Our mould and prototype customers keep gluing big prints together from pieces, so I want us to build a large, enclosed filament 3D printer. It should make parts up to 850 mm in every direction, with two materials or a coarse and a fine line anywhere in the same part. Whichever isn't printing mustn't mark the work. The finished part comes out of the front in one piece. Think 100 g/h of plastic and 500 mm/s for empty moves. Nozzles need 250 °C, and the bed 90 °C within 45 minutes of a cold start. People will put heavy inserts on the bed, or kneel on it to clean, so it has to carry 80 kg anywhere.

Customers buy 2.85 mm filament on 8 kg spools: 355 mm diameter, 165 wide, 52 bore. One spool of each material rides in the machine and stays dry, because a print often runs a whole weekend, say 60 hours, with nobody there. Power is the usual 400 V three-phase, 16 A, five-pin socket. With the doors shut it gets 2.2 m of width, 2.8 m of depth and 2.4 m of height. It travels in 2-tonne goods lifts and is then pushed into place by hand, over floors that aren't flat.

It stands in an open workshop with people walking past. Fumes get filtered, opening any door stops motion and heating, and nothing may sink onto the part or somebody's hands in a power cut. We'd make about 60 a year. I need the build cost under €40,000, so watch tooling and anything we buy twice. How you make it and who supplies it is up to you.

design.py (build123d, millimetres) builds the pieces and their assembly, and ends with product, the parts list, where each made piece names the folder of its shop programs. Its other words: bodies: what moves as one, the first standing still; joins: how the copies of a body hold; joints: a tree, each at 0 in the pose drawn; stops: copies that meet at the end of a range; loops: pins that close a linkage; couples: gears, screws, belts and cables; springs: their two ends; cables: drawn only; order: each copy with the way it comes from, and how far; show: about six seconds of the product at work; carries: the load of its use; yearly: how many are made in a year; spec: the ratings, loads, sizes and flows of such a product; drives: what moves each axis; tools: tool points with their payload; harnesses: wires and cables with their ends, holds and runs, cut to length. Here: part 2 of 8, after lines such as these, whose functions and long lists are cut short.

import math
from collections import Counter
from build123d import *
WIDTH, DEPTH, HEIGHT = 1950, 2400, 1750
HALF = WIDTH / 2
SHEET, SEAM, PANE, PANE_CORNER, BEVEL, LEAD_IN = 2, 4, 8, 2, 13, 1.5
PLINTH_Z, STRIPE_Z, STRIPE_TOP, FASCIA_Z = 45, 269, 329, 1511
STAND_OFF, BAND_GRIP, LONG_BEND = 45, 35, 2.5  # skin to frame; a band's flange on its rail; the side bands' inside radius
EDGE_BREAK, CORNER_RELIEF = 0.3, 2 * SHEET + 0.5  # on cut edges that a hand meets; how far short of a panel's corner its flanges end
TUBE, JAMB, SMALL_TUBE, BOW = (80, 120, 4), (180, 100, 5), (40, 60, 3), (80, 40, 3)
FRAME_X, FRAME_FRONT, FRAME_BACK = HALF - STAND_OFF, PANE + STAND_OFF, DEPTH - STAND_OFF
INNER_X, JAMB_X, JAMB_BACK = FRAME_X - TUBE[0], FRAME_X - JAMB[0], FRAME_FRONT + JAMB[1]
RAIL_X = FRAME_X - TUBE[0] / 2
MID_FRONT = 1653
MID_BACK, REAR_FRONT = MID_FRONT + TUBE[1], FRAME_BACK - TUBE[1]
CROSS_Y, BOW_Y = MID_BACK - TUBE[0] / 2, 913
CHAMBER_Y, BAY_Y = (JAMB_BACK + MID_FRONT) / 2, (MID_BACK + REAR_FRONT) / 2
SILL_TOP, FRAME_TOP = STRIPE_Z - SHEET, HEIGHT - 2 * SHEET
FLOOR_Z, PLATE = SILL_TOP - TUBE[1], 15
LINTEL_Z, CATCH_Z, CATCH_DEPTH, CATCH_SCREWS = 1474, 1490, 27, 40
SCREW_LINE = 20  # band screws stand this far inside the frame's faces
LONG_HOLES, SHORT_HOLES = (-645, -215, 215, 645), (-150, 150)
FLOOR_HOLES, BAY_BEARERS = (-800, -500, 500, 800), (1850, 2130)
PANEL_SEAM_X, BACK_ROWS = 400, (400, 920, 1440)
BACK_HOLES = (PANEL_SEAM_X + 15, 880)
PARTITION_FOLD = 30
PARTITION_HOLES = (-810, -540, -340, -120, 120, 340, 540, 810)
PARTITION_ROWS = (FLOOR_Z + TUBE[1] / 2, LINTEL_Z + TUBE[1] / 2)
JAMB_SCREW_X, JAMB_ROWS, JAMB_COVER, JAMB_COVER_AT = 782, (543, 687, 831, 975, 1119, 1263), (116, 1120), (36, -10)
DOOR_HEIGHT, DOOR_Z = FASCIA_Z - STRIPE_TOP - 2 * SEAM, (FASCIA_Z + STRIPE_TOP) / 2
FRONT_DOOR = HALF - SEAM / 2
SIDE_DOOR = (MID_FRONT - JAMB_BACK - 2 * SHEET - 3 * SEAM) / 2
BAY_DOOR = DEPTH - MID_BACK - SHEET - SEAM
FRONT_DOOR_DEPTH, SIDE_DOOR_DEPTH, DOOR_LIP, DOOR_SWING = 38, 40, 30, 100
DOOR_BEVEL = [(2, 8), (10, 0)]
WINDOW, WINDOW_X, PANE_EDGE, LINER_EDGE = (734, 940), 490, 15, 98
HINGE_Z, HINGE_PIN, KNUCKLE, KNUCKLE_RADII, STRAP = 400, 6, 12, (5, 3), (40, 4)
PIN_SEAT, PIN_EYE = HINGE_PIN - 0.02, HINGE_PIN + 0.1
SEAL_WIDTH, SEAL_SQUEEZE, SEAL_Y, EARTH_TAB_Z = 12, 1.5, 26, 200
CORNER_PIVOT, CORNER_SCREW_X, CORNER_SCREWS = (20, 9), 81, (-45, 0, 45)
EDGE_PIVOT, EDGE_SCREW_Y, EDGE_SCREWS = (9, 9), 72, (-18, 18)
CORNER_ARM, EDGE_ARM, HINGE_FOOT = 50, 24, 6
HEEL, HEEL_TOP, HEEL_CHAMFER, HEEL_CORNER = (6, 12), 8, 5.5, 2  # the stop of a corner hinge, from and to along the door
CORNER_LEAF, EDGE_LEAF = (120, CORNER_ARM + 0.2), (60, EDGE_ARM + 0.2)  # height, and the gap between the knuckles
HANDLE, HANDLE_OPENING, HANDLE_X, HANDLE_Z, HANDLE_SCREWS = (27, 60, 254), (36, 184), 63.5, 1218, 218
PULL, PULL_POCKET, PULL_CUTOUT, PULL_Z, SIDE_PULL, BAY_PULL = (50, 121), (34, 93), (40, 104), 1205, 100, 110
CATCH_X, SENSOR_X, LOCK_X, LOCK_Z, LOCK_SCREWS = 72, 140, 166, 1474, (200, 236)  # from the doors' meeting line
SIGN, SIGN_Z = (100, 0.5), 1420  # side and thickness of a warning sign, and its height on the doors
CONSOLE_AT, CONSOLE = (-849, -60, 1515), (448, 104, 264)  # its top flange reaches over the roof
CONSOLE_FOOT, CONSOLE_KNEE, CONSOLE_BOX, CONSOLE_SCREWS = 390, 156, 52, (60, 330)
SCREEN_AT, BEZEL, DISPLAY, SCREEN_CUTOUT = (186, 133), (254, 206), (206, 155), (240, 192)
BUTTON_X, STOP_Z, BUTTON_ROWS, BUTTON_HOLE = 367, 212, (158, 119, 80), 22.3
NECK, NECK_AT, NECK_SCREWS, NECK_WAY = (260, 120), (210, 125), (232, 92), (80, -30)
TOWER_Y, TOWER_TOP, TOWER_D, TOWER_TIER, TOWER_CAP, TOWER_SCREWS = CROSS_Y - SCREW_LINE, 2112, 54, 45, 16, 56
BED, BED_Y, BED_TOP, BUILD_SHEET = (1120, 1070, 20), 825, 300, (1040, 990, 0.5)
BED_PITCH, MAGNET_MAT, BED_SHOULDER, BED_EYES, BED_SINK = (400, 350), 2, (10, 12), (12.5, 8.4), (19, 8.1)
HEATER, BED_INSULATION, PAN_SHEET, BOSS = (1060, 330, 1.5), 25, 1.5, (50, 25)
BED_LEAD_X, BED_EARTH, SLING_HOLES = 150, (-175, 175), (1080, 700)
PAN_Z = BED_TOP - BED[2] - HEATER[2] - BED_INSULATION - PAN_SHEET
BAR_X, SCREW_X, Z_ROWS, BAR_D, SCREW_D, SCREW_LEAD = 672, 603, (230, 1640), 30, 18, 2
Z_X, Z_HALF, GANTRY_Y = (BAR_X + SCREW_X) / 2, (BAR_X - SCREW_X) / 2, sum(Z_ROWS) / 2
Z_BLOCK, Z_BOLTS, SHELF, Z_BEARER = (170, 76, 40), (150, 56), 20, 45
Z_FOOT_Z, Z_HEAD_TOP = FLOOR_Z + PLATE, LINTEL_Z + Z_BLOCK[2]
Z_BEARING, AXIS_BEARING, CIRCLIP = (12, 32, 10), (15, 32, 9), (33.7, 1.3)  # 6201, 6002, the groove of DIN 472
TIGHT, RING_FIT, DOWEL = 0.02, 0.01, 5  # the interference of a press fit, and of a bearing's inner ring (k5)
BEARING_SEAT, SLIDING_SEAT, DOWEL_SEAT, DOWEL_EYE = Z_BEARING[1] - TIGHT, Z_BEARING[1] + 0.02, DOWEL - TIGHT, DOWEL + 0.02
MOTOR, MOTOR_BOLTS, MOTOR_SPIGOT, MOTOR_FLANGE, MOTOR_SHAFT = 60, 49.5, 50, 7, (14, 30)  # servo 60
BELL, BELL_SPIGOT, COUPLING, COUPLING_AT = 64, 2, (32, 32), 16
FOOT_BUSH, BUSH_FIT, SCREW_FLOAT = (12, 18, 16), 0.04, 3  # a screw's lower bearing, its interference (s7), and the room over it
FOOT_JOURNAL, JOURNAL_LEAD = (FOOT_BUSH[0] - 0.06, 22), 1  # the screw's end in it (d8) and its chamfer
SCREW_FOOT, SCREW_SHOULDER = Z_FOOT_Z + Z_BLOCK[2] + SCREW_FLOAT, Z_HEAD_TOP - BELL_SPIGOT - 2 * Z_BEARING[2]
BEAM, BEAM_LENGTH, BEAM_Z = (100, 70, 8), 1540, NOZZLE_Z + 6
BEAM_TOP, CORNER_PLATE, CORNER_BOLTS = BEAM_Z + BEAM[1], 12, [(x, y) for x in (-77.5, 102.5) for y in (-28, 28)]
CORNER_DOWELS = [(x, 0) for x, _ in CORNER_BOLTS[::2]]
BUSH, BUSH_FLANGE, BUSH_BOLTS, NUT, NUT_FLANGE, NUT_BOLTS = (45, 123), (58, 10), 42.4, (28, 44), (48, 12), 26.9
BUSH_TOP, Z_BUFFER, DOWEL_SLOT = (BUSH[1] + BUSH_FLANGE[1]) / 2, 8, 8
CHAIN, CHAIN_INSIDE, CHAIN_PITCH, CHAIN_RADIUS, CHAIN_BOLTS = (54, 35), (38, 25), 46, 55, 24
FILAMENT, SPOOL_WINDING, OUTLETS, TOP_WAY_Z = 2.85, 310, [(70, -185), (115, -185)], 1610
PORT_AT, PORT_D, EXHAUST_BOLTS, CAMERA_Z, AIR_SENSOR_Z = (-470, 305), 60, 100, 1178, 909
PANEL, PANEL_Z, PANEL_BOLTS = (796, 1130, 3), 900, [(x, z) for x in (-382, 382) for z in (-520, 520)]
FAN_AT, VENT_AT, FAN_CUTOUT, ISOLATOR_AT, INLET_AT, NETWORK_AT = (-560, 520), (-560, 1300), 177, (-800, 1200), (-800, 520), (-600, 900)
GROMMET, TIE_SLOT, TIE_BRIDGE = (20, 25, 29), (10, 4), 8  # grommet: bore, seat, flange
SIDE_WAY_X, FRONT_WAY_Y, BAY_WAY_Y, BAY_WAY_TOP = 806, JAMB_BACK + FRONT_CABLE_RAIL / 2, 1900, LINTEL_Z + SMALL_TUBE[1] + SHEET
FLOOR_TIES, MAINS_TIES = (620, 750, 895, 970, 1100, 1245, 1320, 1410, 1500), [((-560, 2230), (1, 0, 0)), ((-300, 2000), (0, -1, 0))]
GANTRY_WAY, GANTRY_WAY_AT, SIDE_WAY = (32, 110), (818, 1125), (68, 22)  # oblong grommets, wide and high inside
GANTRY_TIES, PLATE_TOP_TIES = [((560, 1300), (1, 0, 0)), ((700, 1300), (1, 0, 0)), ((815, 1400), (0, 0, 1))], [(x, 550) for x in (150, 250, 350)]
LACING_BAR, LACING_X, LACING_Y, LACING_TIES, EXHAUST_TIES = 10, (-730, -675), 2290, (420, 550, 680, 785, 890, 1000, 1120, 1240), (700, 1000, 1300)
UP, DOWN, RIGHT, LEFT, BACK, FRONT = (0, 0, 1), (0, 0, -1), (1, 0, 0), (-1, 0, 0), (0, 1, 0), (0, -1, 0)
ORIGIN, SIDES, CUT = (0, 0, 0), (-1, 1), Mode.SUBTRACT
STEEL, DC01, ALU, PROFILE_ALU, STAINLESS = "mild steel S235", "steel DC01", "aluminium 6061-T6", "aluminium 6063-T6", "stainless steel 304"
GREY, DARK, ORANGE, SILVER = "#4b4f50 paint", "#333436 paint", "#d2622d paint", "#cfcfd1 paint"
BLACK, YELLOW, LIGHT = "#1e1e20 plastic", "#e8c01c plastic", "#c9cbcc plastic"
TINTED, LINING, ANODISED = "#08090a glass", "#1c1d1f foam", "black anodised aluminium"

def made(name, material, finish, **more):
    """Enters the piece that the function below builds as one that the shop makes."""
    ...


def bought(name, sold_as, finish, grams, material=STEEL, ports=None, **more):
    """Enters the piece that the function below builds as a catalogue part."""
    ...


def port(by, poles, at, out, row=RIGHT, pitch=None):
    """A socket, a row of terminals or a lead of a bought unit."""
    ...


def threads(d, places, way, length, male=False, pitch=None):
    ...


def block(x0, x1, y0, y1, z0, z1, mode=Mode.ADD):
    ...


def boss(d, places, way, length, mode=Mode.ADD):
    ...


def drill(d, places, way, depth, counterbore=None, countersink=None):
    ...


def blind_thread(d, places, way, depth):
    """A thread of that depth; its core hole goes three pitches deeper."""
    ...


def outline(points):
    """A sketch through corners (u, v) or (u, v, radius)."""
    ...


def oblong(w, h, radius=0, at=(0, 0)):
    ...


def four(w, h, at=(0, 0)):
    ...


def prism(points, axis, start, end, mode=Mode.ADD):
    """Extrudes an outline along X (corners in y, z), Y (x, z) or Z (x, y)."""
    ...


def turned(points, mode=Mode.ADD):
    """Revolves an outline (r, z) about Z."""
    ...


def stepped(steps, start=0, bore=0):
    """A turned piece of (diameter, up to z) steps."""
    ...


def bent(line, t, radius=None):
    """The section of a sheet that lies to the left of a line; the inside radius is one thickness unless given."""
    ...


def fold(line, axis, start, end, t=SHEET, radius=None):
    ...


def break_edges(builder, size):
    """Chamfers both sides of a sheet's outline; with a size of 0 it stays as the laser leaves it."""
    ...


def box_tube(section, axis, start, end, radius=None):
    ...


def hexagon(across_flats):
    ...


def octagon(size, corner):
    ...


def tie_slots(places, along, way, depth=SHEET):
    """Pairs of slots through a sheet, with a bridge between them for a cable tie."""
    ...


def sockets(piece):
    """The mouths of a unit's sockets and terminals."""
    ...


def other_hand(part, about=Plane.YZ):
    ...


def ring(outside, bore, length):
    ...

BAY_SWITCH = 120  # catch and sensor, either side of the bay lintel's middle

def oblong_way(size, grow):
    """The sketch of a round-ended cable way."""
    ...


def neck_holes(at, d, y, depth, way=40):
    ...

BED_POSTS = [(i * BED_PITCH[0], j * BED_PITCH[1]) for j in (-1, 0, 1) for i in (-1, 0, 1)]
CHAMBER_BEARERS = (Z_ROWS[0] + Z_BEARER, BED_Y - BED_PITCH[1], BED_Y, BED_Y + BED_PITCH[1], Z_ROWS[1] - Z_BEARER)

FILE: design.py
@made("Chamber floor", DC01, DARK)
def make_chamber_floor(edge=EDGE_BREAK):
    front, back, side = FRAME_FRONT + TUBE[0] + 4, MID_BACK - TUBE[0] - 4, INNER_X - 6
    with BuildPart() as p:
        prism([(0.5, front), (JAMB_X - 6, front), (JAMB_X - 6, JAMB_BACK + 6), (side, JAMB_BACK + 6), (side, back), (0.5, back)], "Z", -SHEET / 2, SHEET / 2)
        for y in (Z_ROWS[0] + 15, Z_ROWS[1] + 5):
            prism(oblong(Z_BLOCK[0] + 22, 132 if y < GANTRY_Y else 172, 6, (Z_X, y)), "Z", -SHEET, SHEET, CUT)
        drill(BOSS[0] + 12, [(x, BED_Y + y, -SHEET) for x, y in BED_POSTS if x >= 0], UP, 2 * SHEET)
        drill(7, [(x, y, -SHEET) for x in FLOOR_HOLES[2:] for y in CHAMBER_BEARERS[::2]], UP, 2 * SHEET)
        tie_slots([(BED_LEAD_X, y, -SHEET / 2) for y in FLOOR_TIES], BACK, UP)
        break_edges(p, edge)
    return p.part


@made("Bay floor", DC01, DARK)
def make_bay_floor(edge=EDGE_BREAK):
    with BuildPart() as p:
        block(-INNER_X + 6, INNER_X - 6, 4, FRAME_BACK - TUBE[0] - MID_BACK - 4, 0, SHEET)
        drill(7, [(x, y - MID_BACK) for x in FLOOR_HOLES for y in BAY_BEARERS], UP, SHEET)
        for (x, y), along in MAINS_TIES:
            tie_slots([(x, y - MID_BACK, 0)], along, UP)
        break_edges(p, edge)
    return p.part


BED_WAY_Z = SILL_TOP + 20
PARTITION_WAYS = [(0, TOP_WAY_Z), *[(s * BED_LEAD_X, BED_WAY_Z) for s in SIDES]]
OBLONG_WAYS = [("Oblong grommet", GANTRY_WAY, GANTRY_WAY_AT), *[("Side grommet", SIDE_WAY, (s * SIDE_WAY_X, TOP_WAY_Z)) for s in SIDES]]


def partition_sheet(x0, x1, lip=0):
    line = [(x0, PARTITION_FOLD), (x0, 0), (x1, 0), (x1, PARTITION_FOLD)]
    fold([(x0 + lip, PARTITION_FOLD), *line, (x1 - lip, PARTITION_FOLD)] if lip else line, "Z", FLOOR_Z + 40, FRAME_TOP - 80)
    drill(7, [(x, 0, z) for x in PARTITION_HOLES if x0 < x < x1 for z in PARTITION_ROWS], BACK, SHEET)
    for _, size, (x, z) in OBLONG_WAYS:  # for cables and feed tubes
        if x0 < x < x1:
            extrude(Plane.XZ * Pos(x, z) * oblong_way(size, GROMMET[1] - GROMMET[0]), SHEET, dir=BACK, mode=CUT)


@made("Middle partition", DC01, GREY)
def make_middle_partition():
    with BuildPart() as p:
        partition_sheet(-PANEL_SEAM_X + 1, PANEL_SEAM_X - 1, 30)
        drill(8.7, [(x, PARTITION_FOLD, PANEL_Z + z) for x, z in PANEL_BOLTS], FRONT, SHEET)
        drill(GROMMET[1], [(x, 0, z) for x, z in PARTITION_WAYS], BACK, SHEET)  # cable ways
        drill(12.5, [(0, 0, CAMERA_Z), (0, 0, AIR_SENSOR_Z)], BACK, SHEET)
        drill(4.5, [(s * 18, 0, CAMERA_Z) for s in SIDES], BACK, SHEET)
    return p.part


@made("Left partition", DC01, DARK)
def make_left_partition():
    with BuildPart() as p:
        partition_sheet(-INNER_X + 1, -PANEL_SEAM_X - 1)
        drill(PORT_D + 1, [(PORT_AT[0], 0, PORT_AT[1])], BACK, SHEET)
        drill(6.6, [(PORT_AT[0] + s * EXHAUST_BOLTS / 2, 0, PORT_AT[1] + z) for s in SIDES for z in (0, 200)], BACK, SHEET)
        tie_slots([(PORT_AT[0], 0, z) for z in EXHAUST_TIES], UP, BACK)
    return p.part


@made("Right partition", DC01, DARK)
def make_right_partition():
    with BuildPart() as p:
        partition_sheet(PANEL_SEAM_X + 1, INNER_X - 1)
        for (x, z), along in GANTRY_TIES:
            tie_slots([(x, 0, z)], along, BACK)
    return p.part


SIDE_SCREWS = [*[CHAMBER_Y + y for y in LONG_HOLES], *[BAY_Y + y for y in SHORT_HOLES]]
RING_SCREWS = [(s * (FRAME_X - SCREW_LINE), y) for s in SIDES for y in SIDE_SCREWS] + [(x, y) for x in LONG_HOLES for y in (FRAME_FRONT + SCREW_LINE, FRAME_BACK - SCREW_LINE)]
SEAM_SCREWS = [(x, y + s * SCREW_LINE) for x in LONG_HOLES for y in (BOW_Y, CROSS_Y) for s in SIDES]
FRONT_POSTS = [(s * (FRAME_X - JAMB[0] / 2), FRAME_FRONT + JAMB[1] / 2) for s in SIDES]
MIDDLE_POSTS, REAR_POSTS = ([(s * RAIL_X, y + TUBE[1] / 2) for s in SIDES] for y in (MID_FRONT, REAR_FRONT))


def roof_sheet(y0, y1, edge):
    with BuildPart() as p:
        block(-FRAME_X, FRAME_X, 1, y1 - y0 - 1, 0, SHEET)
        break_edges(p, edge)
        drill(7, [(x, y - y0) for x, y in RING_SCREWS + SEAM_SCREWS + [(s * TOWER_SCREWS / 2, TOWER_Y) for s in SIDES] if y0 < y < y1], UP, SHEET)
        drill(20, [(x, y - y0) for x, y in [*FRONT_POSTS, *REAR_POSTS, (0, TOWER_Y)] if y0 < y < y1], UP, SHEET)
    return p.part


@made("Front roof", DC01, GREY)
def make_front_roof(edge=EDGE_BREAK):
    return roof_sheet(FRAME_FRONT, BOW_Y, edge)


@made("Middle roof", DC01, GREY)
def make_middle_roof(edge=EDGE_BREAK):
    return roof_sheet(BOW_Y, CROSS_Y, edge)


@made("Rear roof", DC01, GREY)
def make_rear_roof(edge=EDGE_BREAK):
    return roof_sheet(CROSS_Y, FRAME_BACK, edge)


@bought("Roof plug", "threaded blanking plug M16", BLACK, 4, "PA6", threads=threads(16, [ORIGIN], DOWN, 12, True))
def make_roof_plug():
    """Takes the place of a lifting eye once the machine stands."""
    with BuildPart() as p:
        turned([(0, -12), (8, -12), (8, 0), (12, 0), (12, 3, 1.5), (0, 3)])
        prism(hexagon(8), "Z", -3, 3, CUT)
    return p.part


@made("Roof lining", "foam", LINING)
def make_roof_lining():
    with BuildPart() as p:
        prism(oblong(2 * INNER_X - 10, BOW_Y - BOW[0] / 2 - JAMB_BACK - 6), "Z", -25, 0)
    return p.part


def back_wing(side):
    line = [(PANEL_SEAM_X + 1, 0), (FRAME_X - 3, 0), (FRAME_X - 3, STAND_OFF - SHEET), (HALF - 20, STAND_OFF - SHEET)]
    fold([(side * x, y) for x, y in line][::side], "Z", STRIPE_TOP + 1, FASCIA_Z - 1)
    drill(7, [(side * x, 0, z) for x in BACK_HOLES for z in BACK_ROWS], BACK, SHEET)


@made("Right back panel", DC01, GREY)
def make_right_back_panel(edge=EDGE_BREAK):
    with BuildPart() as p:
        back_wing(1)
        break_edges(p, edge)
    return p.part


@made("Left back panel", DC01, GREY)
def make_left_back_panel(edge=EDGE_BREAK):
    with BuildPart() as p:
        back_wing(-1)
        break_edges(p, edge)
        for at in (FAN_AT, VENT_AT):
            prism(oblong(FAN_CUTOUT, FAN_CUTOUT, 0, at), "Y", 0, SHEET, CUT)
        for (x, z), d in ((ISOLATOR_AT, BUTTON_HOLE), (NETWORK_AT, BUTTON_HOLE), (INLET_AT, 56)):
            drill(d, [(x, 0, z)], BACK, SHEET)
        drill(4, [(x, 0, z) for x, z in four(60, 60, INLET_AT)], BACK, SHEET)
    return p.part


@made("Back cover", DC01, GREY)
def make_back_cover(edge=EDGE_BREAK):
    with BuildPart() as p:
        fold([(20, FASCIA_Z - 3), (0, FASCIA_Z - 3), (0, STRIPE_TOP + 3), (20, STRIPE_TOP + 3)], "X", -PANEL_SEAM_X + 1, PANEL_SEAM_X - 1)
        break_edges(p, edge)
        drill(7, [(s * (2 * PANEL_SEAM_X - BACK_HOLES[0]), 0, z) for s in SIDES for z in BACK_ROWS], BACK, SHEET)
    return p.part


# ======== Doors

HANDLE_HOLES = [(HALF - HANDLE_X, HANDLE_Z - DOOR_Z + s * HANDLE_SCREWS / 2) for s in SIDES]


def bevelled_tray(width, depth):
    h = DOOR_HEIGHT / 2
    fold([*DOOR_BEVEL, (width, 0), (width, depth)], "Z", -h + CORNER_RELIEF, h - CORNER_RELIEF)
    fold([(depth, h), (0, h), (0, -h), (depth, -h)], "X", DOOR_BEVEL[1][0] + 3, width - CORNER_RELIEF)


@made("Front door left", DC01, DARK)
def make_front_door_left(edge=EDGE_BREAK):
    with BuildPart() as p:
        bevelled_tray(FRONT_DOOR, FRONT_DOOR_DEPTH)
        break_edges(p, edge)
        prism(oblong(*WINDOW, 2, (WINDOW_X, 0)), "Y", 0, SHEET, CUT)
        drill(9, [(x, 0, z) for x, z in HANDLE_HOLES], BACK, SHEET)
    return p.part


@made("Front door right", DC01, DARK)
def make_front_door_right(edge=EDGE_BREAK):
    return other_hand(make_front_door_left(edge), Plane.XY)


def liner_sheet(width, depth):
    h = DOOR_HEIGHT / 2 - SHEET
    fold([(width - SHEET, depth), (LINER_EDGE, depth), (LINER_EDGE, SHEET)], "Z", -h, h)
    for s in SIDES:
        block(LINER_EDGE, LINER_EDGE + SHEET, 0, 3 * SHEET, s * (h - 2 * SHEET), s * h, CUT)


@made("Front door liner", DC01, DARK)
def make_front_door_liner():
    """The same for both sides, turned end over end."""
    (w, h), depth = WINDOW, FRONT_DOOR_DEPTH
    with BuildPart() as p:
        liner_sheet(FRONT_DOOR, depth)
        prism(oblong(w + 10, h + 10, 0, (WINDOW_X, 0)), "Y", depth - SHEET, depth, CUT)
        for s, foot in zip(SIDES, (depth - 14, SHEET)):  # the window's reveals; a lip on the hinge side
            fold([(WINDOW_X + s * (w / 2 + 8), depth), (WINDOW_X + s * w / 2, depth), (WINDOW_X + s * w / 2, foot)][::s], "Z", -h / 2, h / 2)
            fold([(SHEET, s * h / 2), (depth, s * h / 2), (depth, s * (h / 2 + 8))][::s], "X", WINDOW_X - w / 2 + depth, WINDOW_X + w / 2 - depth)
        drill(18, [(x, depth, s * z) for x, z in HANDLE_HOLES for s in SIDES], FRONT, SHEET)
        drill(4, [(HALF - x + s * CATCH_SCREWS / 2, depth, z) for x, z in ((SENSOR_X, CATCH_Z - DOOR_Z), (LOCK_X, DOOR_Z - LOCK_Z)) for s in SIDES], FRONT, SHEET)
    return p.part


@made("Door window", "soda-lime glass", TINTED)
def make_door_window():  # toughened by a glazier after drilling
    with BuildPart() as p:
        prism(oblong(FRONT_DOOR - PANE_EDGE, DOOR_HEIGHT, PANE_CORNER, ((FRONT_DOOR + PANE_EDGE) / 2, 0)), "Y", -PANE / 2, PANE / 2)
        drill(12, [(x, -PANE, z) for x, z in HANDLE_HOLES], BACK, 2 * PANE)
    return p.part


@bought("Bow handle", "bow handle 254 mm, M8 inserts at 218", BLACK, 240, "PA6-GF30", threads=threads(8, [(0, 0, s * HANDLE_SCREWS / 2) for s in SIDES], FRONT, 14))
def make_bow_handle():
    (w, d, h), (gap, span) = HANDLE, HANDLE_OPENING
    with BuildPart() as p:
        prism([(0, h / 2), (-d, h / 2, 10), (-d, -h / 2, 10), (0, -h / 2), (0, -span / 2), (-gap, -span / 2, 8), (-gap, span / 2, 8), (0, span / 2)], "X", -w / 2, w / 2)
        fillet([e for face in p.faces().filter_by(Axis.X) for e in face.edges() if e.center().Y < -1], 4)
        drill(8, [(0, 0, s * HANDLE_SCREWS / 2) for s in SIDES], FRONT, 14)
    return p.part


@bought("Hole plug", "snap-in hole plug 18", BLACK, 1, "LDPE")
def make_hole_plug():
    with BuildPart() as p:
        turned([(0, 0), (7.5, 0), (7.5, -7), (8.5, -7), (9.5, -SHEET), (8.9, -SHEET), (8.9, 0), (11, 0), (11, 1.5, 1), (0, 1.5)])
    return p.part


def pull_cutout(x):
    prism(oblong(*PULL_CUTOUT, 2, (x, PULL_Z - DOOR_Z)), "Y", 0, SHEET, CUT)


@made("Side door A", DC01, GREY)
def make_side_door_a(edge=EDGE_BREAK):
    h, depth = DOOR_HEIGHT / 2, SIDE_DOOR_DEPTH
    with BuildPart() as p:
        fold([(0, depth), (0, 0), (SIDE_DOOR, 0), (SIDE_DOOR, depth)], "Z", -h + CORNER_RELIEF, h - CORNER_RELIEF)
        fold([(depth, h - DOOR_LIP), (depth, h), (0, h), (0, -h), (depth, -h), (depth, DOOR_LIP - h)], "X", CORNER_RELIEF, SIDE_DOOR - CORNER_RELIEF)
        break_edges(p, edge)
        for s in SIDES:  # the hinges' arms pass here
            block(0, SHEET, 2 * SHEET + 0.1, depth, s * HINGE_Z - 14, s * HINGE_Z + 14, CUT)
        pull_cutout(SIDE_DOOR - SIDE_PULL)
        drill(4, [(SIDE_DOOR + SEAM / 2 - SENSOR_X + s * CATCH_SCREWS / 2, depth, CATCH_Z - DOOR_Z) for s in SIDES], FRONT, SHEET)
    return p.part


@made("Side door B", DC01, GREY)
def make_side_door_b(edge=EDGE_BREAK):
    return other_hand(make_side_door_a(edge), Plane.XY)


@made("Door lining", "foam", LINING)
def make_door_lining():
    with BuildPart() as p:
        prism(oblong(SIDE_DOOR - 70, DOOR_HEIGHT - 2 * DOOR_LIP - 4, 0, (SIDE_DOOR / 2 + 25, 0)), "Y", -12.5, 12.5)
        prism(oblong(*PULL, 4, (SIDE_DOOR - SIDE_PULL, PULL_Z - DOOR_Z)), "Y", -12.5, 12.5, CUT)
    return p.part


@made("Service door", DC01, GREY)
def make_service_door(edge=EDGE_BREAK):
    with BuildPart() as p:
        bevelled_tray(BAY_DOOR, SIDE_DOOR_DEPTH)
        break_edges(p, edge)
        pull_cutout(BAY_DOOR - BAY_PULL)
    return p.part


@made("Store door", DC01, GREY)
def make_store_door(edge=EDGE_BREAK):
    return other_hand(make_service_door(edge), Plane.XY)


@made("Bay door liner", DC01, GREY)
def make_bay_door_liner():
    with BuildPart() as p:
        liner_sheet(BAY_DOOR, SIDE_DOOR_DEPTH)
        drill(4, [(x, SIDE_DOOR_DEPTH, z) for x, z in four(CATCH_SCREWS, 2 * (CATCH_Z - DOOR_Z), (DEPTH - BAY_Y - BAY_SWITCH, 0))], FRONT, SHEET)
    return p.part


def barbs(width, height):
    """Two catches on a body of that height that is pushed through a sheet along +Y."""
    for s in SIDES:
        prism([(SHEET, s * (height / 2 - 1)), (SHEET, s * (height / 2 + 0.6)), (SHEET + 5, s * (height / 2 - 1))], "X", -width / 2, width / 2)


@bought("Flush pull", "snap-in flush pull 121 x 50", "#5d6061 plastic", 45, "PA6")
def make_flush_pull():
    with BuildPart() as p:
        prism(oblong(*PULL, 3), "Y", -3, 0)
        prism(oblong(PULL_CUTOUT[0] - 0.2, PULL_CUTOUT[1] - 0.2, 2), "Y", 0, 22)
        barbs(16, PULL_CUTOUT[1])
        prism(oblong(*PULL_POCKET, 3), "Y", -3, 20, CUT)
    return p.part


def door_leaf(pivot, height):
    """The half of a hinge that is welded into the door: a knuckle on a strap."""
    (x, y), (reach, t), (r, cove) = pivot, STRAP, KNUCKLE_RADII
    prism([(x - r, SHEET, SHEET), (x + reach, SHEET), (x + reach, SHEET + t), (x + KNUCKLE / 2, SHEET + t, cove), (x + KNUCKLE / 2, y + KNUCKLE / 2, r), (x - r, y + KNUCKLE / 2, r)],
          "Z", -height / 2, height / 2)
    drill(PIN_EYE, [(x, y, -height / 2)], UP, height)


@made("Corner hinge leaf", STEEL, GREY)
def make_corner_hinge_leaf():
    """A heel bridges the knuckles behind the door's bevel, and takes the open door's load off the sheet."""
    (x, _), (height, gap), (tip, edge) = CORNER_PIVOT, CORNER_LEAF, HEEL
    with BuildPart() as p:
        door_leaf(CORNER_PIVOT, height)
        prism([(tip, HEEL_TOP), (tip, SHEET + HEEL_CHAMFER), (tip + HEEL_CHAMFER, SHEET), (x, SHEET), (x - KNUCKLE_RADII[0], HEEL_TOP)], "Z", -height / 2, height / 2)
        prism(oblong(x + KNUCKLE - edge, gap, HEEL_CORNER, ((x + KNUCKLE + edge) / 2, 0)), "Y", 0, 20, CUT)
    return p.part


@made("Corner hinge arm", ALU, ANODISED)
def make_corner_hinge_arm():
    """The leaf's heel stops against the arm's elbow."""
    (x, y), h, foot = CORNER_PIVOT, CORNER_ARM / 2, STAND_OFF - HINGE_FOOT
    elbow = [tuple(Vector(x, y) + Vector(u - x, HEEL_TOP - y).rotate(Axis.Z, -DOOR_SWING))[:2] for u in (HEEL[0], x - KNUCKLE_RADII[0])]
    with BuildPart() as p:
        prism([(x + 4, y - 1), (STAND_OFF + 18, foot), (STAND_OFF + 50, foot), (STAND_OFF + 50, STAND_OFF), (STAND_OFF, STAND_OFF), (x + 4.5, y + 16), *elbow], "Z", -65, 65)
        for s in SIDES:
            block(0, 2 * STAND_OFF, 0, foot, s * h, s * 65, CUT)
        boss(KNUCKLE, [(x, y, -h)], UP, 2 * h)
        drill(PIN_SEAT, [(x, y, -h)], UP, 2 * h)
        drill(9, [(CORNER_SCREW_X, STAND_OFF, z) for z in CORNER_SCREWS], FRONT, HINGE_FOOT)
    return p.part


@made("Edge hinge leaf", STEEL, GREY)
def make_edge_hinge_leaf():
    (x, _), (height, gap) = EDGE_PIVOT, EDGE_LEAF
    with BuildPart() as p:
        door_leaf(EDGE_PIVOT, height)
        block(x - KNUCKLE, x + KNUCKLE, 0, 20, -gap / 2, gap / 2, CUT)
    return p.part


@made("Edge hinge arm", ALU, ANODISED)
def make_edge_hinge_arm():
    """The notch in the door's flange stops against the arm's side."""
    (x, y), h = EDGE_PIVOT, EDGE_ARM / 2
    with BuildPart() as p:
        block(-SEAM, HINGE_FOOT - SEAM, 47, 2 * STAND_OFF - 4, -30, 30)
        prism([(x - 3.3, y), (x + 5, y), (x + 5, 57, 4), (-SEAM, 57), (-SEAM, 47), (x - 3.3, 47, 3.5)], "Z", -h, h)
        boss(KNUCKLE, [(x, y, -h)], UP, 2 * h)
        drill(PIN_SEAT, [(x, y, -h)], UP, 2 * h)
        drill(6.6, [(-SEAM, EDGE_SCREW_Y, z) for z in EDGE_SCREWS], RIGHT, HINGE_FOOT)
    return p.part


def seal_strip(length, height):
    """A length of soft semi-closed EPDM sponge (4 kPa, so that a catch holds five times its push) along X, stuck down on z = 0."""
    with BuildPart() as p:
        prism([(-SEAL_WIDTH / 2, 0), (SEAL_WIDTH / 2, 0), (SEAL_WIDTH / 2, height, 4), (-SEAL_WIDTH / 2, height, 4)], "X", -length / 2, length / 2)
    return p.part


@made("Sill seal", "foam", "black rubber")
def make_sill_seal():
    return seal_strip(2 * SIDE_DOOR + SEAM, SEAM + SEAL_SQUEEZE)


@made("Front sill seal", "foam", "black rubber")
def make_front_sill_seal():
    return seal_strip(WIDTH - 2 * LINER_EDGE, SEAM + SEAL_SQUEEZE)


@made("Edge seal", "foam", "black rubber")
def make_edge_seal():
    return seal_strip(DOOR_HEIGHT - 4 * SHEET, SEAM + SEAL_SQUEEZE)


@made("Jamb seal", "foam", "black rubber")
def make_jamb_seal():
    return seal_strip(JAMB_COVER[1], 7)


@bought("Earth tab", "weld-on earth tab 6.3", "steel", 1, DC01, ports={"blade": port("spade 6.3", 1, (0, 5.4, -14), DOWN)})
def make_earth_tab():
    with BuildPart() as p:
        fold([(0, 10), (0, 0), (5, -5), (5, -14)], "X", -3.15, 3.15, 0.8)
        prism(oblong(16, 22, 3, (0, 14)), "Y", 0, 0.8)
    return p.part


def switch_body(depth, seat):
    """A housing with its back on y = 0 and two sunk screws."""
    with BuildPart() as p:
        prism(oblong(54, 20, 3), "Y", -depth, 0)
        drill(4.5, [(s * CATCH_SCREWS / 2, -depth, 0) for s in SIDES], BACK, depth, (8, depth - seat))
    return p.part


@bought("Magnetic catch", "magnetic door catch 30 N", LIGHT, 40, "PA6")
def make_magnetic_catch():
    return switch_body(CATCH_DEPTH, 6)


@bought("Door sensor", "coded safety door sensor 24 V, two channels", YELLOW, 40, "PBT-GF30", ports={"lead": port("lead", 4, (0, -7, 10), UP)})
def make_door_sensor():
    return switch_body(13, 6)


@bought("Sensor target", "coded target for a safety door sensor", YELLOW, 20, "PBT-GF30")
def make_sensor_target():
    return switch_body(12, 6)


@bought("Guard lock", "magnetic guard lock with safety sensor 24 V 6 W, 500 N", YELLOW, 420, "PBT-GF30", ports={"lead": port("lead", 6, (83, -9, 0), RIGHT, UP)})
def make_guard_lock():
    with BuildPart() as p:
        prism(oblong(108, 46, 6, (29, 0)), "Y", -17, 0)
        boss(40, [(0, -17, 0)], FRONT, 2)
        drill(4.5, [(x - LOCK_X, -17, CATCH_Z - LOCK_Z) for x in LOCK_SCREWS], BACK, 17, (8, 11))
    return p.part


@bought("Hot surface sign", "self-adhesive warning sign ISO 7010 W017, hot surface, 100 mm a side", YELLOW, 3, "PVC")
def make_hot_surface_sign():
    (side, t), r = SIGN, SIGN[0] / math.sqrt(3)
    with BuildPart() as p:
        prism([(-side / 2, -r / 2, 5), (side / 2, -r / 2, 5), (0, r, 5)], "Y", -t / 2, t / 2)
    return p.part


@bought("Lock armature", "armature plate for a magnetic guard lock", "zinc steel", 110)
def make_lock_armature():
    with BuildPart() as p:
        prism(oblong(54, 42, 6), "Y", -8, 0)
        drill(4.5, [(s * CATCH_SCREWS / 2, -8, 0) for s in SIDES], BACK, 8, (8, 4.5))
    return p.part


# ======== Console and signal tower

@made("Console face", DC01, ORANGE)
def make_console_face(edge=EDGE_BREAK):
    w, d, h = CONSOLE
    with BuildPart() as p:
        fold([(d, h), (0, h), (0, 0), (CONSOLE_BOX, 0)], "X", 0, w)
        prism([(CONSOLE_FOOT, 0), (w, 0), (w, CONSOLE_KNEE), (CONSOLE_FOOT, 2 * SHEET + 1)], "Y", 0, d, CUT)
        break_edges(p, edge)
        prism(oblong(*SCREEN_CUTOUT, 2, SCREEN_AT), "Y", 0, SHEET, CUT)
        drill(BUTTON_HOLE, [(BUTTON_X, 0, z) for z in (STOP_Z, *BUTTON_ROWS)], BACK, SHEET)  # 22 mm devices
        drill(4.5, [(x, 32, 0) for x in CONSOLE_SCREWS], UP, h)
    return p.part


@made("Console box", DC01, DARK)
def make_console_box(edge=EDGE_BREAK):
    (w, _, h), back, r, clear = CONSOLE, CONSOLE_BOX, CORNER_RELIEF, 2 * SHEET + 1
    foot, knee = Vector(CONSOLE_FOOT - 1, 0, clear), Vector(w - 1, 0, CONSOLE_KNEE)
    along = (knee - foot).normalized()
    slant = Plane(foot, x_dir=(along.Z, 0, -along.X), z_dir=along)
    low, high = (slant.from_local_coords((-r, 0, z)) for z in (3, (knee - foot).length - 3))
    with BuildPart() as p:
        prism([(1 + r, SHEET + r), (low.X, SHEET + r), (low.X, low.Z), (high.X, high.Z), (w - 1 - r, CONSOLE_KNEE + 2), (w - 1 - r, h - SHEET - r), (1 + r, h - SHEET - r)], "Y", back - SHEET, back)
        fold([(20, back), (1, back), (1, SHEET)], "Z", SHEET + r, h - SHEET - r)
        fold([(w - 1, SHEET), (w - 1, back), (w - 20, back)], "Z", CONSOLE_KNEE + 2, h - SHEET - r)
        extrude(slant.offset(3) * outline(bent([(0, SHEET), (0, back), (-6, back)], SHEET)), (knee - foot).length - 6, dir=along)
        fold([(clear, SHEET), (back, SHEET), (back, h - SHEET), (clear, h - SHEET)], "X", 1 + r, low.X)
        break_edges(p, edge)
        drill(5.4, [(x, 32, 0) for x in CONSOLE_SCREWS], UP, h)
        neck_holes(NECK_AT, 6.6, back - SHEET, SHEET)
    return p.part


@made("Console neck", "acetal (POM)", BLACK)
def make_console_neck():
    with BuildPart() as p:
        prism(oblong(*NECK, 8), "Y", 0, -CONSOLE_AT[1] - CONSOLE_BOX)
        neck_holes((0, 0), 6.6, 0, CONSOLE_BOX, 34)  # keeps the cables off the edges of sheet and glass
    return p.part


TOUCH_PANEL = "snap-in touch panel 10.4 inch, 24 V 20 W"


@bought("Touch panel", TOUCH_PANEL, "#505254 paint", 1500, ALU, ports={"supply": port("pluggable 3.81", 2, (0, 25, -58), RIGHT, UP), "network": port("RJ45", 8, (0, 25, -30), RIGHT, UP)})
def make_touch_panel():
    with BuildPart() as p:
        prism(oblong(*BEZEL, 3), "Y", -5, 0)
        prism(oblong(*SCREEN_CUTOUT, 2), "Y", 0, 36)
        block(0, BEZEL[0], 14, 36, -BEZEL[1], BEZEL[1], CUT)  # room for the plugs
        sockets("Touch panel")
        barbs(160, SCREEN_CUTOUT[1])
        prism(oblong(*DISPLAY), "Y", -5, -3, CUT)
    return p.part


@bought("Display", TOUCH_PANEL, "#101012 plastic", 150, "soda-lime glass")
def make_display():
    with BuildPart() as p:
        prism(oblong(*DISPLAY), "Y", -4.5, -3)
    return p.part


def contacts(poles):
    return {"contacts": port("ferrule", poles, (-7, 0, -30), LEFT, BACK, 4)}


def contact_block(piece):
    block(-BUTTON_HOLE, -7, -BUTTON_HOLE, BUTTON_HOLE, -38, -22, CUT)
    sockets(piece)


def panel_device(piece, steps):
    """A 22 mm device: its barrel below z = 0, its bezel above."""
    with BuildPart() as p:
        stepped([(BUTTON_HOLE, 0), *steps], -38)
        contact_block(piece)
    return p.part


STOP_BUTTON = "emergency stop button 22 mm, two break contacts 24 V, with its clamp nut"


@bought("Emergency stop", STOP_BUTTON, YELLOW, 50, "PA6", ports=contacts(4))
def make_emergency_stop():
    with BuildPart() as p:
        stepped([(BUTTON_HOLE, 0), (30, 20)], -38)
        prism(oblong(48, 48, 3), "Z", 0, 3)
        drill(16.1, [(0, 0, 20)], DOWN, 22)
        contact_block("Emergency stop")
    return p.part


@bought("Emergency stop knob", STOP_BUTTON, "#c8281e plastic", 15, "PA6")
def make_emergency_stop_knob():
    with BuildPart() as p:
        turned([(0, 2), (8, 2), (8, 24), (19, 24), (18, 42, 4), (0, 43)])
    return p.part


@bought("Reset button", "lit push button 22 mm 24 V, raised, with its clamp nut", "#eba21e plastic", 35, "PC", ports=contacts(4))
def make_reset_button():
    return panel_device("Reset button", [(29, 5), (23, 11)])


@bought("Push button", "push button 22 mm 24 V, flush, with its clamp nut", "stainless steel", 40, STAINLESS, ports=contacts(2))
def make_push_button():
    return panel_device("Push button", [(29, 3), (19, 4.5)])


TOWER = "signal tower 24 V 5 W, three lamps, on a tube foot"
TOWER_BASE = TOWER_TOP - TOWER_CAP - 3 * TOWER_TIER - FRAME_TOP - SHEET
TIER_NECK = 44  # the tiers twist onto each other
TIER_THREADS = threads(TIER_NECK, [ORIGIN], UP, 6, pitch=1.5) + threads(TIER_NECK, [(0, 0, TOWER_TIER)], UP, 6, True, 1.5)
TOWER_CONDUIT = (15.9, 1.5)  # tube 5/8 inch, and its wall


@made("Tower conduit", "PVC", LIGHT)
def make_tower_conduit():
    """Lines the way of the tower's cable through both walls of the roof rail."""
    d, wall = TOWER_CONDUIT
    return ring(d, d - 2 * wall, TUBE[1] + 2 * SHEET)

@bought("Tower foot", TOWER, "aluminium", 100, ALU, threads=threads(25, [(0, 0, TOWER_BASE - 106)], UP, 14, True, 1.5))
def make_tower_foot():
    with BuildPart() as p:
        prism(oblong(TOWER_SCREWS + 18, 36, 12), "Z", 0, 4)
        boss(25, [ORIGIN], UP, TOWER_BASE - 92)
        drill(6.6, [(s * TOWER_SCREWS / 2, 0) for s in SIDES], UP, 4)
        drill(19, [ORIGIN], UP, TOWER_BASE)
    return p.part


@bought("Tower base", TOWER, "#48494b plastic", 130, "PC", threads=threads(25, [(0, 0, -106)], UP, 14, pitch=1.5) + threads(TIER_NECK, [ORIGIN], UP, 6, True, 1.5),
        ports={"lead": port("lead", 4, (0, 0, -92), DOWN)})
def make_tower_base():
    r, waist = TOWER_D / 2, TOWER_D / 2 - 2.5
    with BuildPart() as p:
        turned([(0, -92), (12.5, -92), (12.5, -106), (16, -106), (18, -88), (r, -88, 3), (r, -35), (waist, -33), (waist, -6), (r, -6), (r, 0), (0, 0)])
        boss(TIER_NECK, [ORIGIN], UP, 6)
    return p.part


@bought("Red lamp", TOWER, "#8c2a18 plastic", 70, "PC", threads=TIER_THREADS)
@bought("Amber lamp", TOWER, "#b05e1a plastic", 70, "PC", threads=TIER_THREADS)
@bought("Green lamp", TOWER, "#2c4a34 plastic", 70, "PC", threads=TIER_THREADS)
def make_lamp():
    with BuildPart() as p:
        stepped([(TOWER_D, 7), (TOWER_D - 2, TOWER_TIER), (TIER_NECK, TOWER_TIER + 6)])
        drill(TIER_NECK, [ORIGIN], UP, 7)
    return p.part


@bought("Tower cap", TOWER, "#48494b plastic", 20, "PC", threads=TIER_THREADS[:1])
def make_tower_cap():
    with BuildPart() as p:
        stepped([(TOWER_D, TOWER_CAP - 3), (TOWER_D + 6, TOWER_CAP)])
        drill(TIER_NECK, [ORIGIN], UP, 7)
    return p.part


# ======== Bed: a heated plate on nine posts

@made("Bed plate", "aluminium tooling plate", "aluminium")
def make_bed_plate():
    """The middle screw clamps and locates the plate; under the shoulder screws round it, it slides as it grows by 1 mm."""
    with BuildPart() as p:
        prism(oblong(BED[0], BED[1], 8), "Z", -BED[2], 0)
        drill(BED_EYES[0], [at for at in BED_POSTS if any(at)], DOWN, BED[2], BED_SINK)
        drill(BED_EYES[1], [ORIGIN], DOWN, BED[2], BED_SINK)
        drill(10, four(*SLING_HOLES), DOWN, BED[2])  # M10 for eye bolts
        drill(5, [BED_EARTH], DOWN, BED[2])
    return p.part


def shoulder_screw(shoulder, thread, head, key):
    """Shoulder, thread and head are (diameter, length)."""
    with BuildPart() as p:
        stepped([(thread[0], -shoulder[1]), (shoulder[0], 0), head], -shoulder[1] - thread[1])
        prism(hexagon(key), "Z", 0.4 * head[1], head[1], CUT)
    return p.part


@bought("Bed screw", "shoulder screw ISO 7379, 10 x 12, M8", "blackened steel", 21, threads=threads(8, [(0, 0, -BED_SHOULDER[1])], DOWN, 13, True))
def make_bed_screw():
    return shoulder_screw(BED_SHOULDER, (8, 13), (16, 7), 5)


@bought("Magnet mat", "self-adhesive multipole magnet mat 2 mm, 6 kPa, good to 120 C, cut to size", "#2a2624 plastic", 7300, "ferrite magnet")
def make_magnet_mat():
    """Holds the build sheet down all over; the bed's screws are reached through it."""
    with BuildPart() as p:
        prism(oblong(BUILD_SHEET[0], BUILD_SHEET[1], 6), "Z", 0, MAGNET_MAT)
        drill(20, BED_POSTS, UP, MAGNET_MAT)
    return p.part


@made("Build sheet", "spring steel", "#8a2a14 paint")
def make_build_sheet():
    with BuildPart() as p:
        prism(oblong(BUILD_SHEET[0], BUILD_SHEET[1], 6), "Z", 0, BUILD_SHEET[2])
    return p.part


@bought("Bed heater", "silicone heating mat 230 V 1400 W with sensor and thermal cut-out", "#b5502e rubber", 750, "silicone",
        ports={name: port("lead", 2, (s * BED_LEAD_X, 0, -32), DOWN) for name, s in zip(("power", "sensor"), SIDES)})
def make_bed_heater():
    with BuildPart() as p:
        prism(oblong(HEATER[0], HEATER[1], 8), "Z", -HEATER[2], 0)
        drill(36, [at for at in BED_POSTS if not at[1]], DOWN, HEATER[2])
        boss(14, [(s * BED_LEAD_X, 0) for s in SIDES], DOWN, 32)  # moulded boots take the leads through the pan
    return p.part


BED_LEADS, BED_EARTH_WAY = [(s * BED_LEAD_X, j * BED_PITCH[1]) for s in SIDES for j in (-1, 0, 1)], (-BED_LEAD_X, BED_EARTH[1])


@made("Bed insulation", "ceramic fibre board", "#e4e0d4 foam")
def make_bed_insulation():
    with BuildPart() as p:
        prism(oblong(BED[0] - 4, BED[1] - 4, 8), "Z", 0, BED_INSULATION)
        drill(26, BED_POSTS + BED_LEADS, UP, BED_INSULATION)
        drill(70, [BED_EARTH_WAY], UP, BED_INSULATION)
    return p.part


@made("Bed pan", STAINLESS, "stainless steel")
def make_bed_pan():
    x, y, h, r = BED[0] / 2 + 4, BED[1] / 2 + 4, BED_TOP - PAN_Z - 3, 2 * PAN_SHEET
    with BuildPart() as p:
        fold([(-x, h), (-x, 0), (x, 0), (x, h)], "Y", r - y, y - r, PAN_SHEET)
        fold([(-y, h), (-y, 0), (y, 0), (y, h)], "X", r - x, x - r, PAN_SHEET)
        drill(21, BED_POSTS + BED_LEADS, UP, PAN_SHEET)
        drill(GROMMET[1], [BED_EARTH_WAY], UP, PAN_SHEET)
    return p.part


POST_STEPS, POST_FOOT, POST_FLATS, POST_HOLE = [(16, -58), (13, -54), (30, 0), (20, BED_TOP - BED[2] - PAN_Z)], -102, (24, 20), (8, 18, 24)


@made("Bed post", "stainless steel 303", "stainless steel", threads=threads(16, [(0, 0, POST_FOOT)], UP, POST_STEPS[0][1] - POST_FOOT, True))
def make_bed_post():
    (_, shoulder), (_, top), (d, thread, depth) = POST_STEPS[1], POST_STEPS[-1], POST_HOLE
    with BuildPart() as p:
        stepped(POST_STEPS, POST_FOOT)
        ends = p.edges().filter_by(GeomType.CIRCLE).sort_by(Axis.Z)
        chamfer([ends[0], ends[-1]], LEAD_IN)
        for s in SIDES:  # spanner flats
            block(s * POST_FLATS[0] / 2, s * 16, -15, 15, shoulder, shoulder + POST_FLATS[1], CUT)
        drill(6.8, [(0, 0, top)], DOWN, depth, (d, thread))
    return p.part


# ======== Z axis: four bars and four screws that hang from their motors

def z_block(screw_way, *bearing_seat):
    w, d, h = Z_BLOCK
    prism(oblong(w, d, 4), "Z", 0, h)
    drill(9, four(*Z_BOLTS), UP, h)
    drill(BAR_D + 0.02, [(Z_HALF, 0)], UP, h)
    drill(8, [(w / 2, 0, h / 2)], LEFT, w / 2 - Z_HALF, (9, 18))
    drill(screw_way, [(-Z_HALF, 0, h)], DOWN, h, bearing_seat)


@made("Z foot", ALU, "aluminium")
def make_z_foot():
    """Carries the bush in which the screw's lower end floats, so that the screw can grow."""
    bore, outside, length = FOOT_BUSH
    with BuildPart() as p:
        z_block(bore + 2, outside, length)
    return p.part


@bought("Foot bush", "oil-impregnated sintered bronze bush ISO 2795, 12 x 18 x 16", "bronze", 15, "sintered bronze")
def make_foot_bush():  # pressed in on a mandrel, so that its bore is sized last, to H7
    bore, outside, length = FOOT_BUSH
    return ring(outside + BUSH_FIT, bore, length)


@made("Z head", ALU, "aluminium")
def make_z_head():
    """The screw's pair of bearings slides into its seat (H7), where the bell's spigot holds it down."""
    with BuildPart() as p:
        z_block(25, SLIDING_SEAT, 2 * Z_BEARING[2] + BELL_SPIGOT)
        blind_thread(5, [(x, y, Z_BLOCK[2]) for x, y in four(MOTOR_BOLTS, MOTOR_BOLTS, (-Z_HALF, 0))], DOWN, 12)
    return p.part


@bought("Guide bar", "hardened and ground linear shaft 30 h6 x 1352", "chrome", 7500, "hardened shaft steel")
def make_guide_bar():
    with BuildPart() as p:
        stepped([(BAR_D, Z_HEAD_TOP - Z_FOOT_Z)])
        chamfer(p.edges().filter_by(GeomType.CIRCLE), 1.5)
    return p.part


@bought("Linear bushing", "long linear ball bushing LMKC30 with centre flange, two greased ball cages and wipers", "steel", 720)
def make_linear_bushing():
    with BuildPart() as p:
        prism(oblong(BUSH_FLANGE[0], BUSH_FLANGE[0], 8), "Z", 0, BUSH_FLANGE[1])
        boss(BUSH[0], [(0, 0, BUSH_TOP)], DOWN, BUSH[1])
        drill(BAR_D + 0.01, [(0, 0, BUSH_TOP)], DOWN, BUSH[1])
        drill(6.6, [(x, y, BUSH_FLANGE[1]) for x, y in four(BUSH_BOLTS, BUSH_BOLTS)], DOWN, BUSH_FLANGE[1], (11, 6))
    return p.part


LEAD_SCREW, SCREW_LENGTH = "lead screw Tr18x2 with machined ends and flanged bronze nut", SCREW_SHOULDER - SCREW_FOOT


@bought("Z screw", LEAD_SCREW, "steel", 2150, "steel C45", threads=threads(12, [(0, 0, SCREW_LENGTH + 2 * Z_BEARING[2] - 2)], UP, 10, True, 1))
def make_z_screw():
    """Hangs in two bearings that are pressed onto its upper end; its ground lower end runs in the foot's bush."""
    journal, seat = Z_BEARING[0] + RING_FIT, SCREW_LENGTH + 2 * Z_BEARING[2] - 2
    with BuildPart() as p:
        stepped([(FOOT_JOURNAL[0], 0), (SCREW_D, SCREW_LENGTH), (journal, seat), (Z_BEARING[0], seat + 10), (10, Z_HEAD_TOP + 29 - SCREW_FOOT)], -FOOT_JOURNAL[1])
        chamfer(p.edges().sort_by(Axis.Z)[0], JOURNAL_LEAD)
    return p.part


NIPPLE_AT = (0, 1 - NUT_FLANGE[0] / 2, NUT_FLANGE[1] / 2)


@bought("Grease nipple", "grease nipple DIN 71412 A, M6", "zinc steel", 3, threads=threads(6, [ORIGIN], DOWN, 5.5, True))
def make_grease_nipple():
    with BuildPart() as p:
        turned([(1, -5.5), (3, -5.5), (3, 3), (2.3, 4.5), (2.3, 5.5), (3.2, 7), (2.2, 10), (1, 10)])
        prism(hexagon(7), "Z", 0, 3)
        drill(2, [ORIGIN], UP, 3)
    return p.part


@bought("Z nut", LEAD_SCREW, "bronze", 260, "bronze CuSn12", threads=threads(6, [NIPPLE_AT], BACK, 6))
def make_z_nut():
    with BuildPart() as p:
        stepped([(NUT[0], 0), NUT_FLANGE], NUT_FLANGE[1] - NUT[1], SCREW_D + 0.1)
        drill(5.5, four(NUT_BOLTS, NUT_BOLTS), UP, NUT_FLANGE[1])
        drill(3, [NIPPLE_AT], BACK, NUT_FLANGE[0] / 2, (6, 6))
        drill(10, [NIPPLE_AT], FRONT, 2)
    return p.part


BEARING_NUT = (21, 7.6)


@bought("Bearing nut", "self-locking bearing nut GUK, M12x1", "zinc steel", 10, threads=threads(12, [ORIGIN], UP, BEARING_NUT[1], pitch=1))
def make_bearing_nut():
    with BuildPart() as p:
        stepped([(BEARING_NUT[0], 5), (18, BEARING_NUT[1])], bore=12)  # its collar holds a nylon ring
        with PolarLocations(BEARING_NUT[0] / 2, 4):
            Box(2.8, 3, 10, mode=CUT)
    return p.part


@bought("Stop collar", "slit clamp collar 30 x 54 x 15", "blackened steel", 170)
def make_stop_collar():
    return ring(54, BAR_D, 15)


@made("Z buffer", "rubber PU", "black rubber")
def make_z_buffer():
    return ring(BUSH[0] + 1, BAR_D + 0.4, Z_BUFFER)


BELL_FLANGES, BELL_WAIST, BELL_PILOT, BELL_LEAD = (8, 12), MOTOR - 4, BEARING_SEAT - 0.03, 0.4
BELL_BORES = [(MOTOR_SPIGOT + 0.04, 3.5), (36, BELL - 10), (26, BELL + BELL_SPIGOT)]  # diameter and depth from the motor's face


def bell_bores():
    """A bell takes a servo 60 flange, and centres in the bearing's seat with its spigot."""
    turned([(0, 0), (BELL_PILOT / 2, 0), (BELL_PILOT / 2, BELL_LEAD - BELL_SPIGOT), (BELL_PILOT / 2 - BELL_LEAD, -BELL_SPIGOT), (0, -BELL_SPIGOT)])
    for d, depth in BELL_BORES:
        drill(d, [(0, 0, BELL)], DOWN, depth)


@made("Motor bell", ALU, "aluminium")
def make_motor_bell():
    with BuildPart() as p:
        prism(oblong(MOTOR, MOTOR, 4), "Z", 0, BELL)
        bell_bores()
        drill(5.5, four(MOTOR_BOLTS, MOTOR_BOLTS), UP, BELL)
        prism(oblong(26, 36, 6, (0, COUPLING_AT + COUPLING[1] / 2)), "X", 0, MOTOR, CUT)  # reaches the coupling's screws
    return p.part


@made("Gearbox bell", ALU, "aluminium")
def make_gearbox_bell():
    foot, top = BELL_FLANGES
    with BuildPart() as p:
        stepped([(BELL_WAIST, BELL)])
        for z0, z1 in ((0, foot), (BELL - top, BELL)):
            prism(oblong(MOTOR, MOTOR, 4), "Z", z0, z1)
        bell_bores()
        drill(5.5, four(MOTOR_BOLTS, MOTOR_BOLTS), UP, foot)
        drill(5, [(x, y, BELL) for x, y in four(MOTOR_BOLTS, MOTOR_BOLTS)], DOWN, top)
        drill(10, [(0, 0, COUPLING_AT + z) for z in (6, COUPLING[1] - 6)], RIGHT, MOTOR)  # reach the coupling's screws
    return p.part


def coupling(bore):
    with BuildPart() as p:
        stepped([(COUPLING[0], 12), (COUPLING[0] - 1, COUPLING[1] - 12), COUPLING])
        drill(bore, [ORIGIN], UP, 14.5)
        drill(MOTOR_SHAFT[0], [(0, 0, COUPLING[1])], DOWN, 14.5)
    return p.part


@bought("Screw coupling", "backlash-free jaw coupling 32 x 32, 12.5 N m, M4 clamp hubs 10 and 14", "aluminium", 50, ALU)
def make_screw_coupling():
    return coupling(10)


@bought("Shaft coupling", "backlash-free jaw coupling 32 x 32, 12.5 N m, M4 clamp hubs 14 and 14", "aluminium", 45, ALU)
def make_shaft_coupling():
    return coupling(MOTOR_SHAFT[0])


def motor_flange():
    prism(oblong(MOTOR, MOTOR, 4), "Z", 0, MOTOR_FLANGE)
    boss(MOTOR_SPIGOT, [ORIGIN], DOWN, 3)
    drill(5.5, four(MOTOR_BOLTS, MOTOR_BOLTS), UP, MOTOR_FLANGE)
    drill(MOTOR_SHAFT[0] + 0.06, [(0, 0, -3)], UP, 33.2)


Z_SERVO = "servo motor 60, 230 V 400 W, 1.27 N m, with absolute encoder"
GEAR_SERVO = "servo motor 60, 230 V 400 W, with absolute encoder and 10:1 right-angle planetary gearbox, 12 N m"


@bought("Z motor", Z_SERVO, "#2a2a2c paint", 1150, ALU, ports={"power": port("M12 power", 4, (MOTOR / 2 + 14, 0, 60), RIGHT, BACK), "encoder": port("M12", 8, (MOTOR / 2 + 14, 0, 90), RIGHT, BACK)})
def make_z_motor():
    with BuildPart() as p:
        prism(octagon(MOTOR, 17), "Z", MOTOR_FLANGE, 110)
        for z in (60, 90):  # power and encoder sockets
            block(MOTOR / 2, MOTOR / 2 + 14, -11, 11, z - 9, z + 9)
        sockets("Z motor")
        motor_flange()
    return p.part


@bought("Gear motor", GEAR_SERVO, "#a9adb2 paint", 2900, ALU, ports={"power": port("M12 power", 4, (-91, 0, 35), DOWN), "encoder": port("M12", 8, (-121, 0, 35), DOWN)})
def make_gear_motor():
    with BuildPart() as p:
        boss(MOTOR, [(0, 0, MOTOR_FLANGE)], UP, 41)
        prism(oblong(62, 62, 4), "Z", 48, 110)
        prism([(y, z + 79) for y, z in octagon(MOTOR, 9)], "X", -141, -31)
        for x in (-91, -121):  # power and encoder sockets
            block(x - 9, x + 9, -11, 11, 35, 50)
        sockets("Gear motor")
        motor_flange()
    return p.part


@bought("Z motor shaft", Z_SERVO, "steel", 75)
@bought("Gear motor shaft", GEAR_SERVO, "steel", 75)
def make_motor_shaft():
    with BuildPart() as p:
        stepped([(MOTOR_SHAFT[0], 30)], -MOTOR_SHAFT[1])
    return p.part


# ======== Lifting frame

Z_CHAIN_X = INNER_X - 2 * CHAIN_RADIUS - CHAIN[1]
Z_BRACKET_BOLTS = (Z_CHAIN_X - 55, Z_CHAIN_X - 25)


def lift_beam():
    box_tube(BEAM, "X", -BEAM_LENGTH / 2, BEAM_LENGTH / 2, 3)
    for x, top, bottom in ((BAR_X, BUSH[0] + 1, BAR_D + 4), (SCREW_X, NUT[0] + 2, SCREW_D + 4)):
        drill(top, [(s * x, 0) for s in SIDES], UP, BEAM[1])
        drill(bottom, [(s * x, 0) for s in SIDES], DOWN, BEAM[1])
    drill(8, [(s * (Z_X + x), y) for s in SIDES for x, y in CORNER_BOLTS], UP, BEAM[1])
    slots, eyes = ([(s * (Z_X + x), y) for s in SIDES] for x, y in CORNER_DOWELS)  # the eye places a corner plate, the slot squares it
    drill(DOWEL_EYE, eyes, UP, BEAM[1])
    with BuildSketch(mode=Mode.PRIVATE) as slot, Locations(*slots):
        SlotOverall(DOWEL_SLOT, DOWEL_EYE)
    extrude(slot.sketch, BEAM[1], mode=CUT)
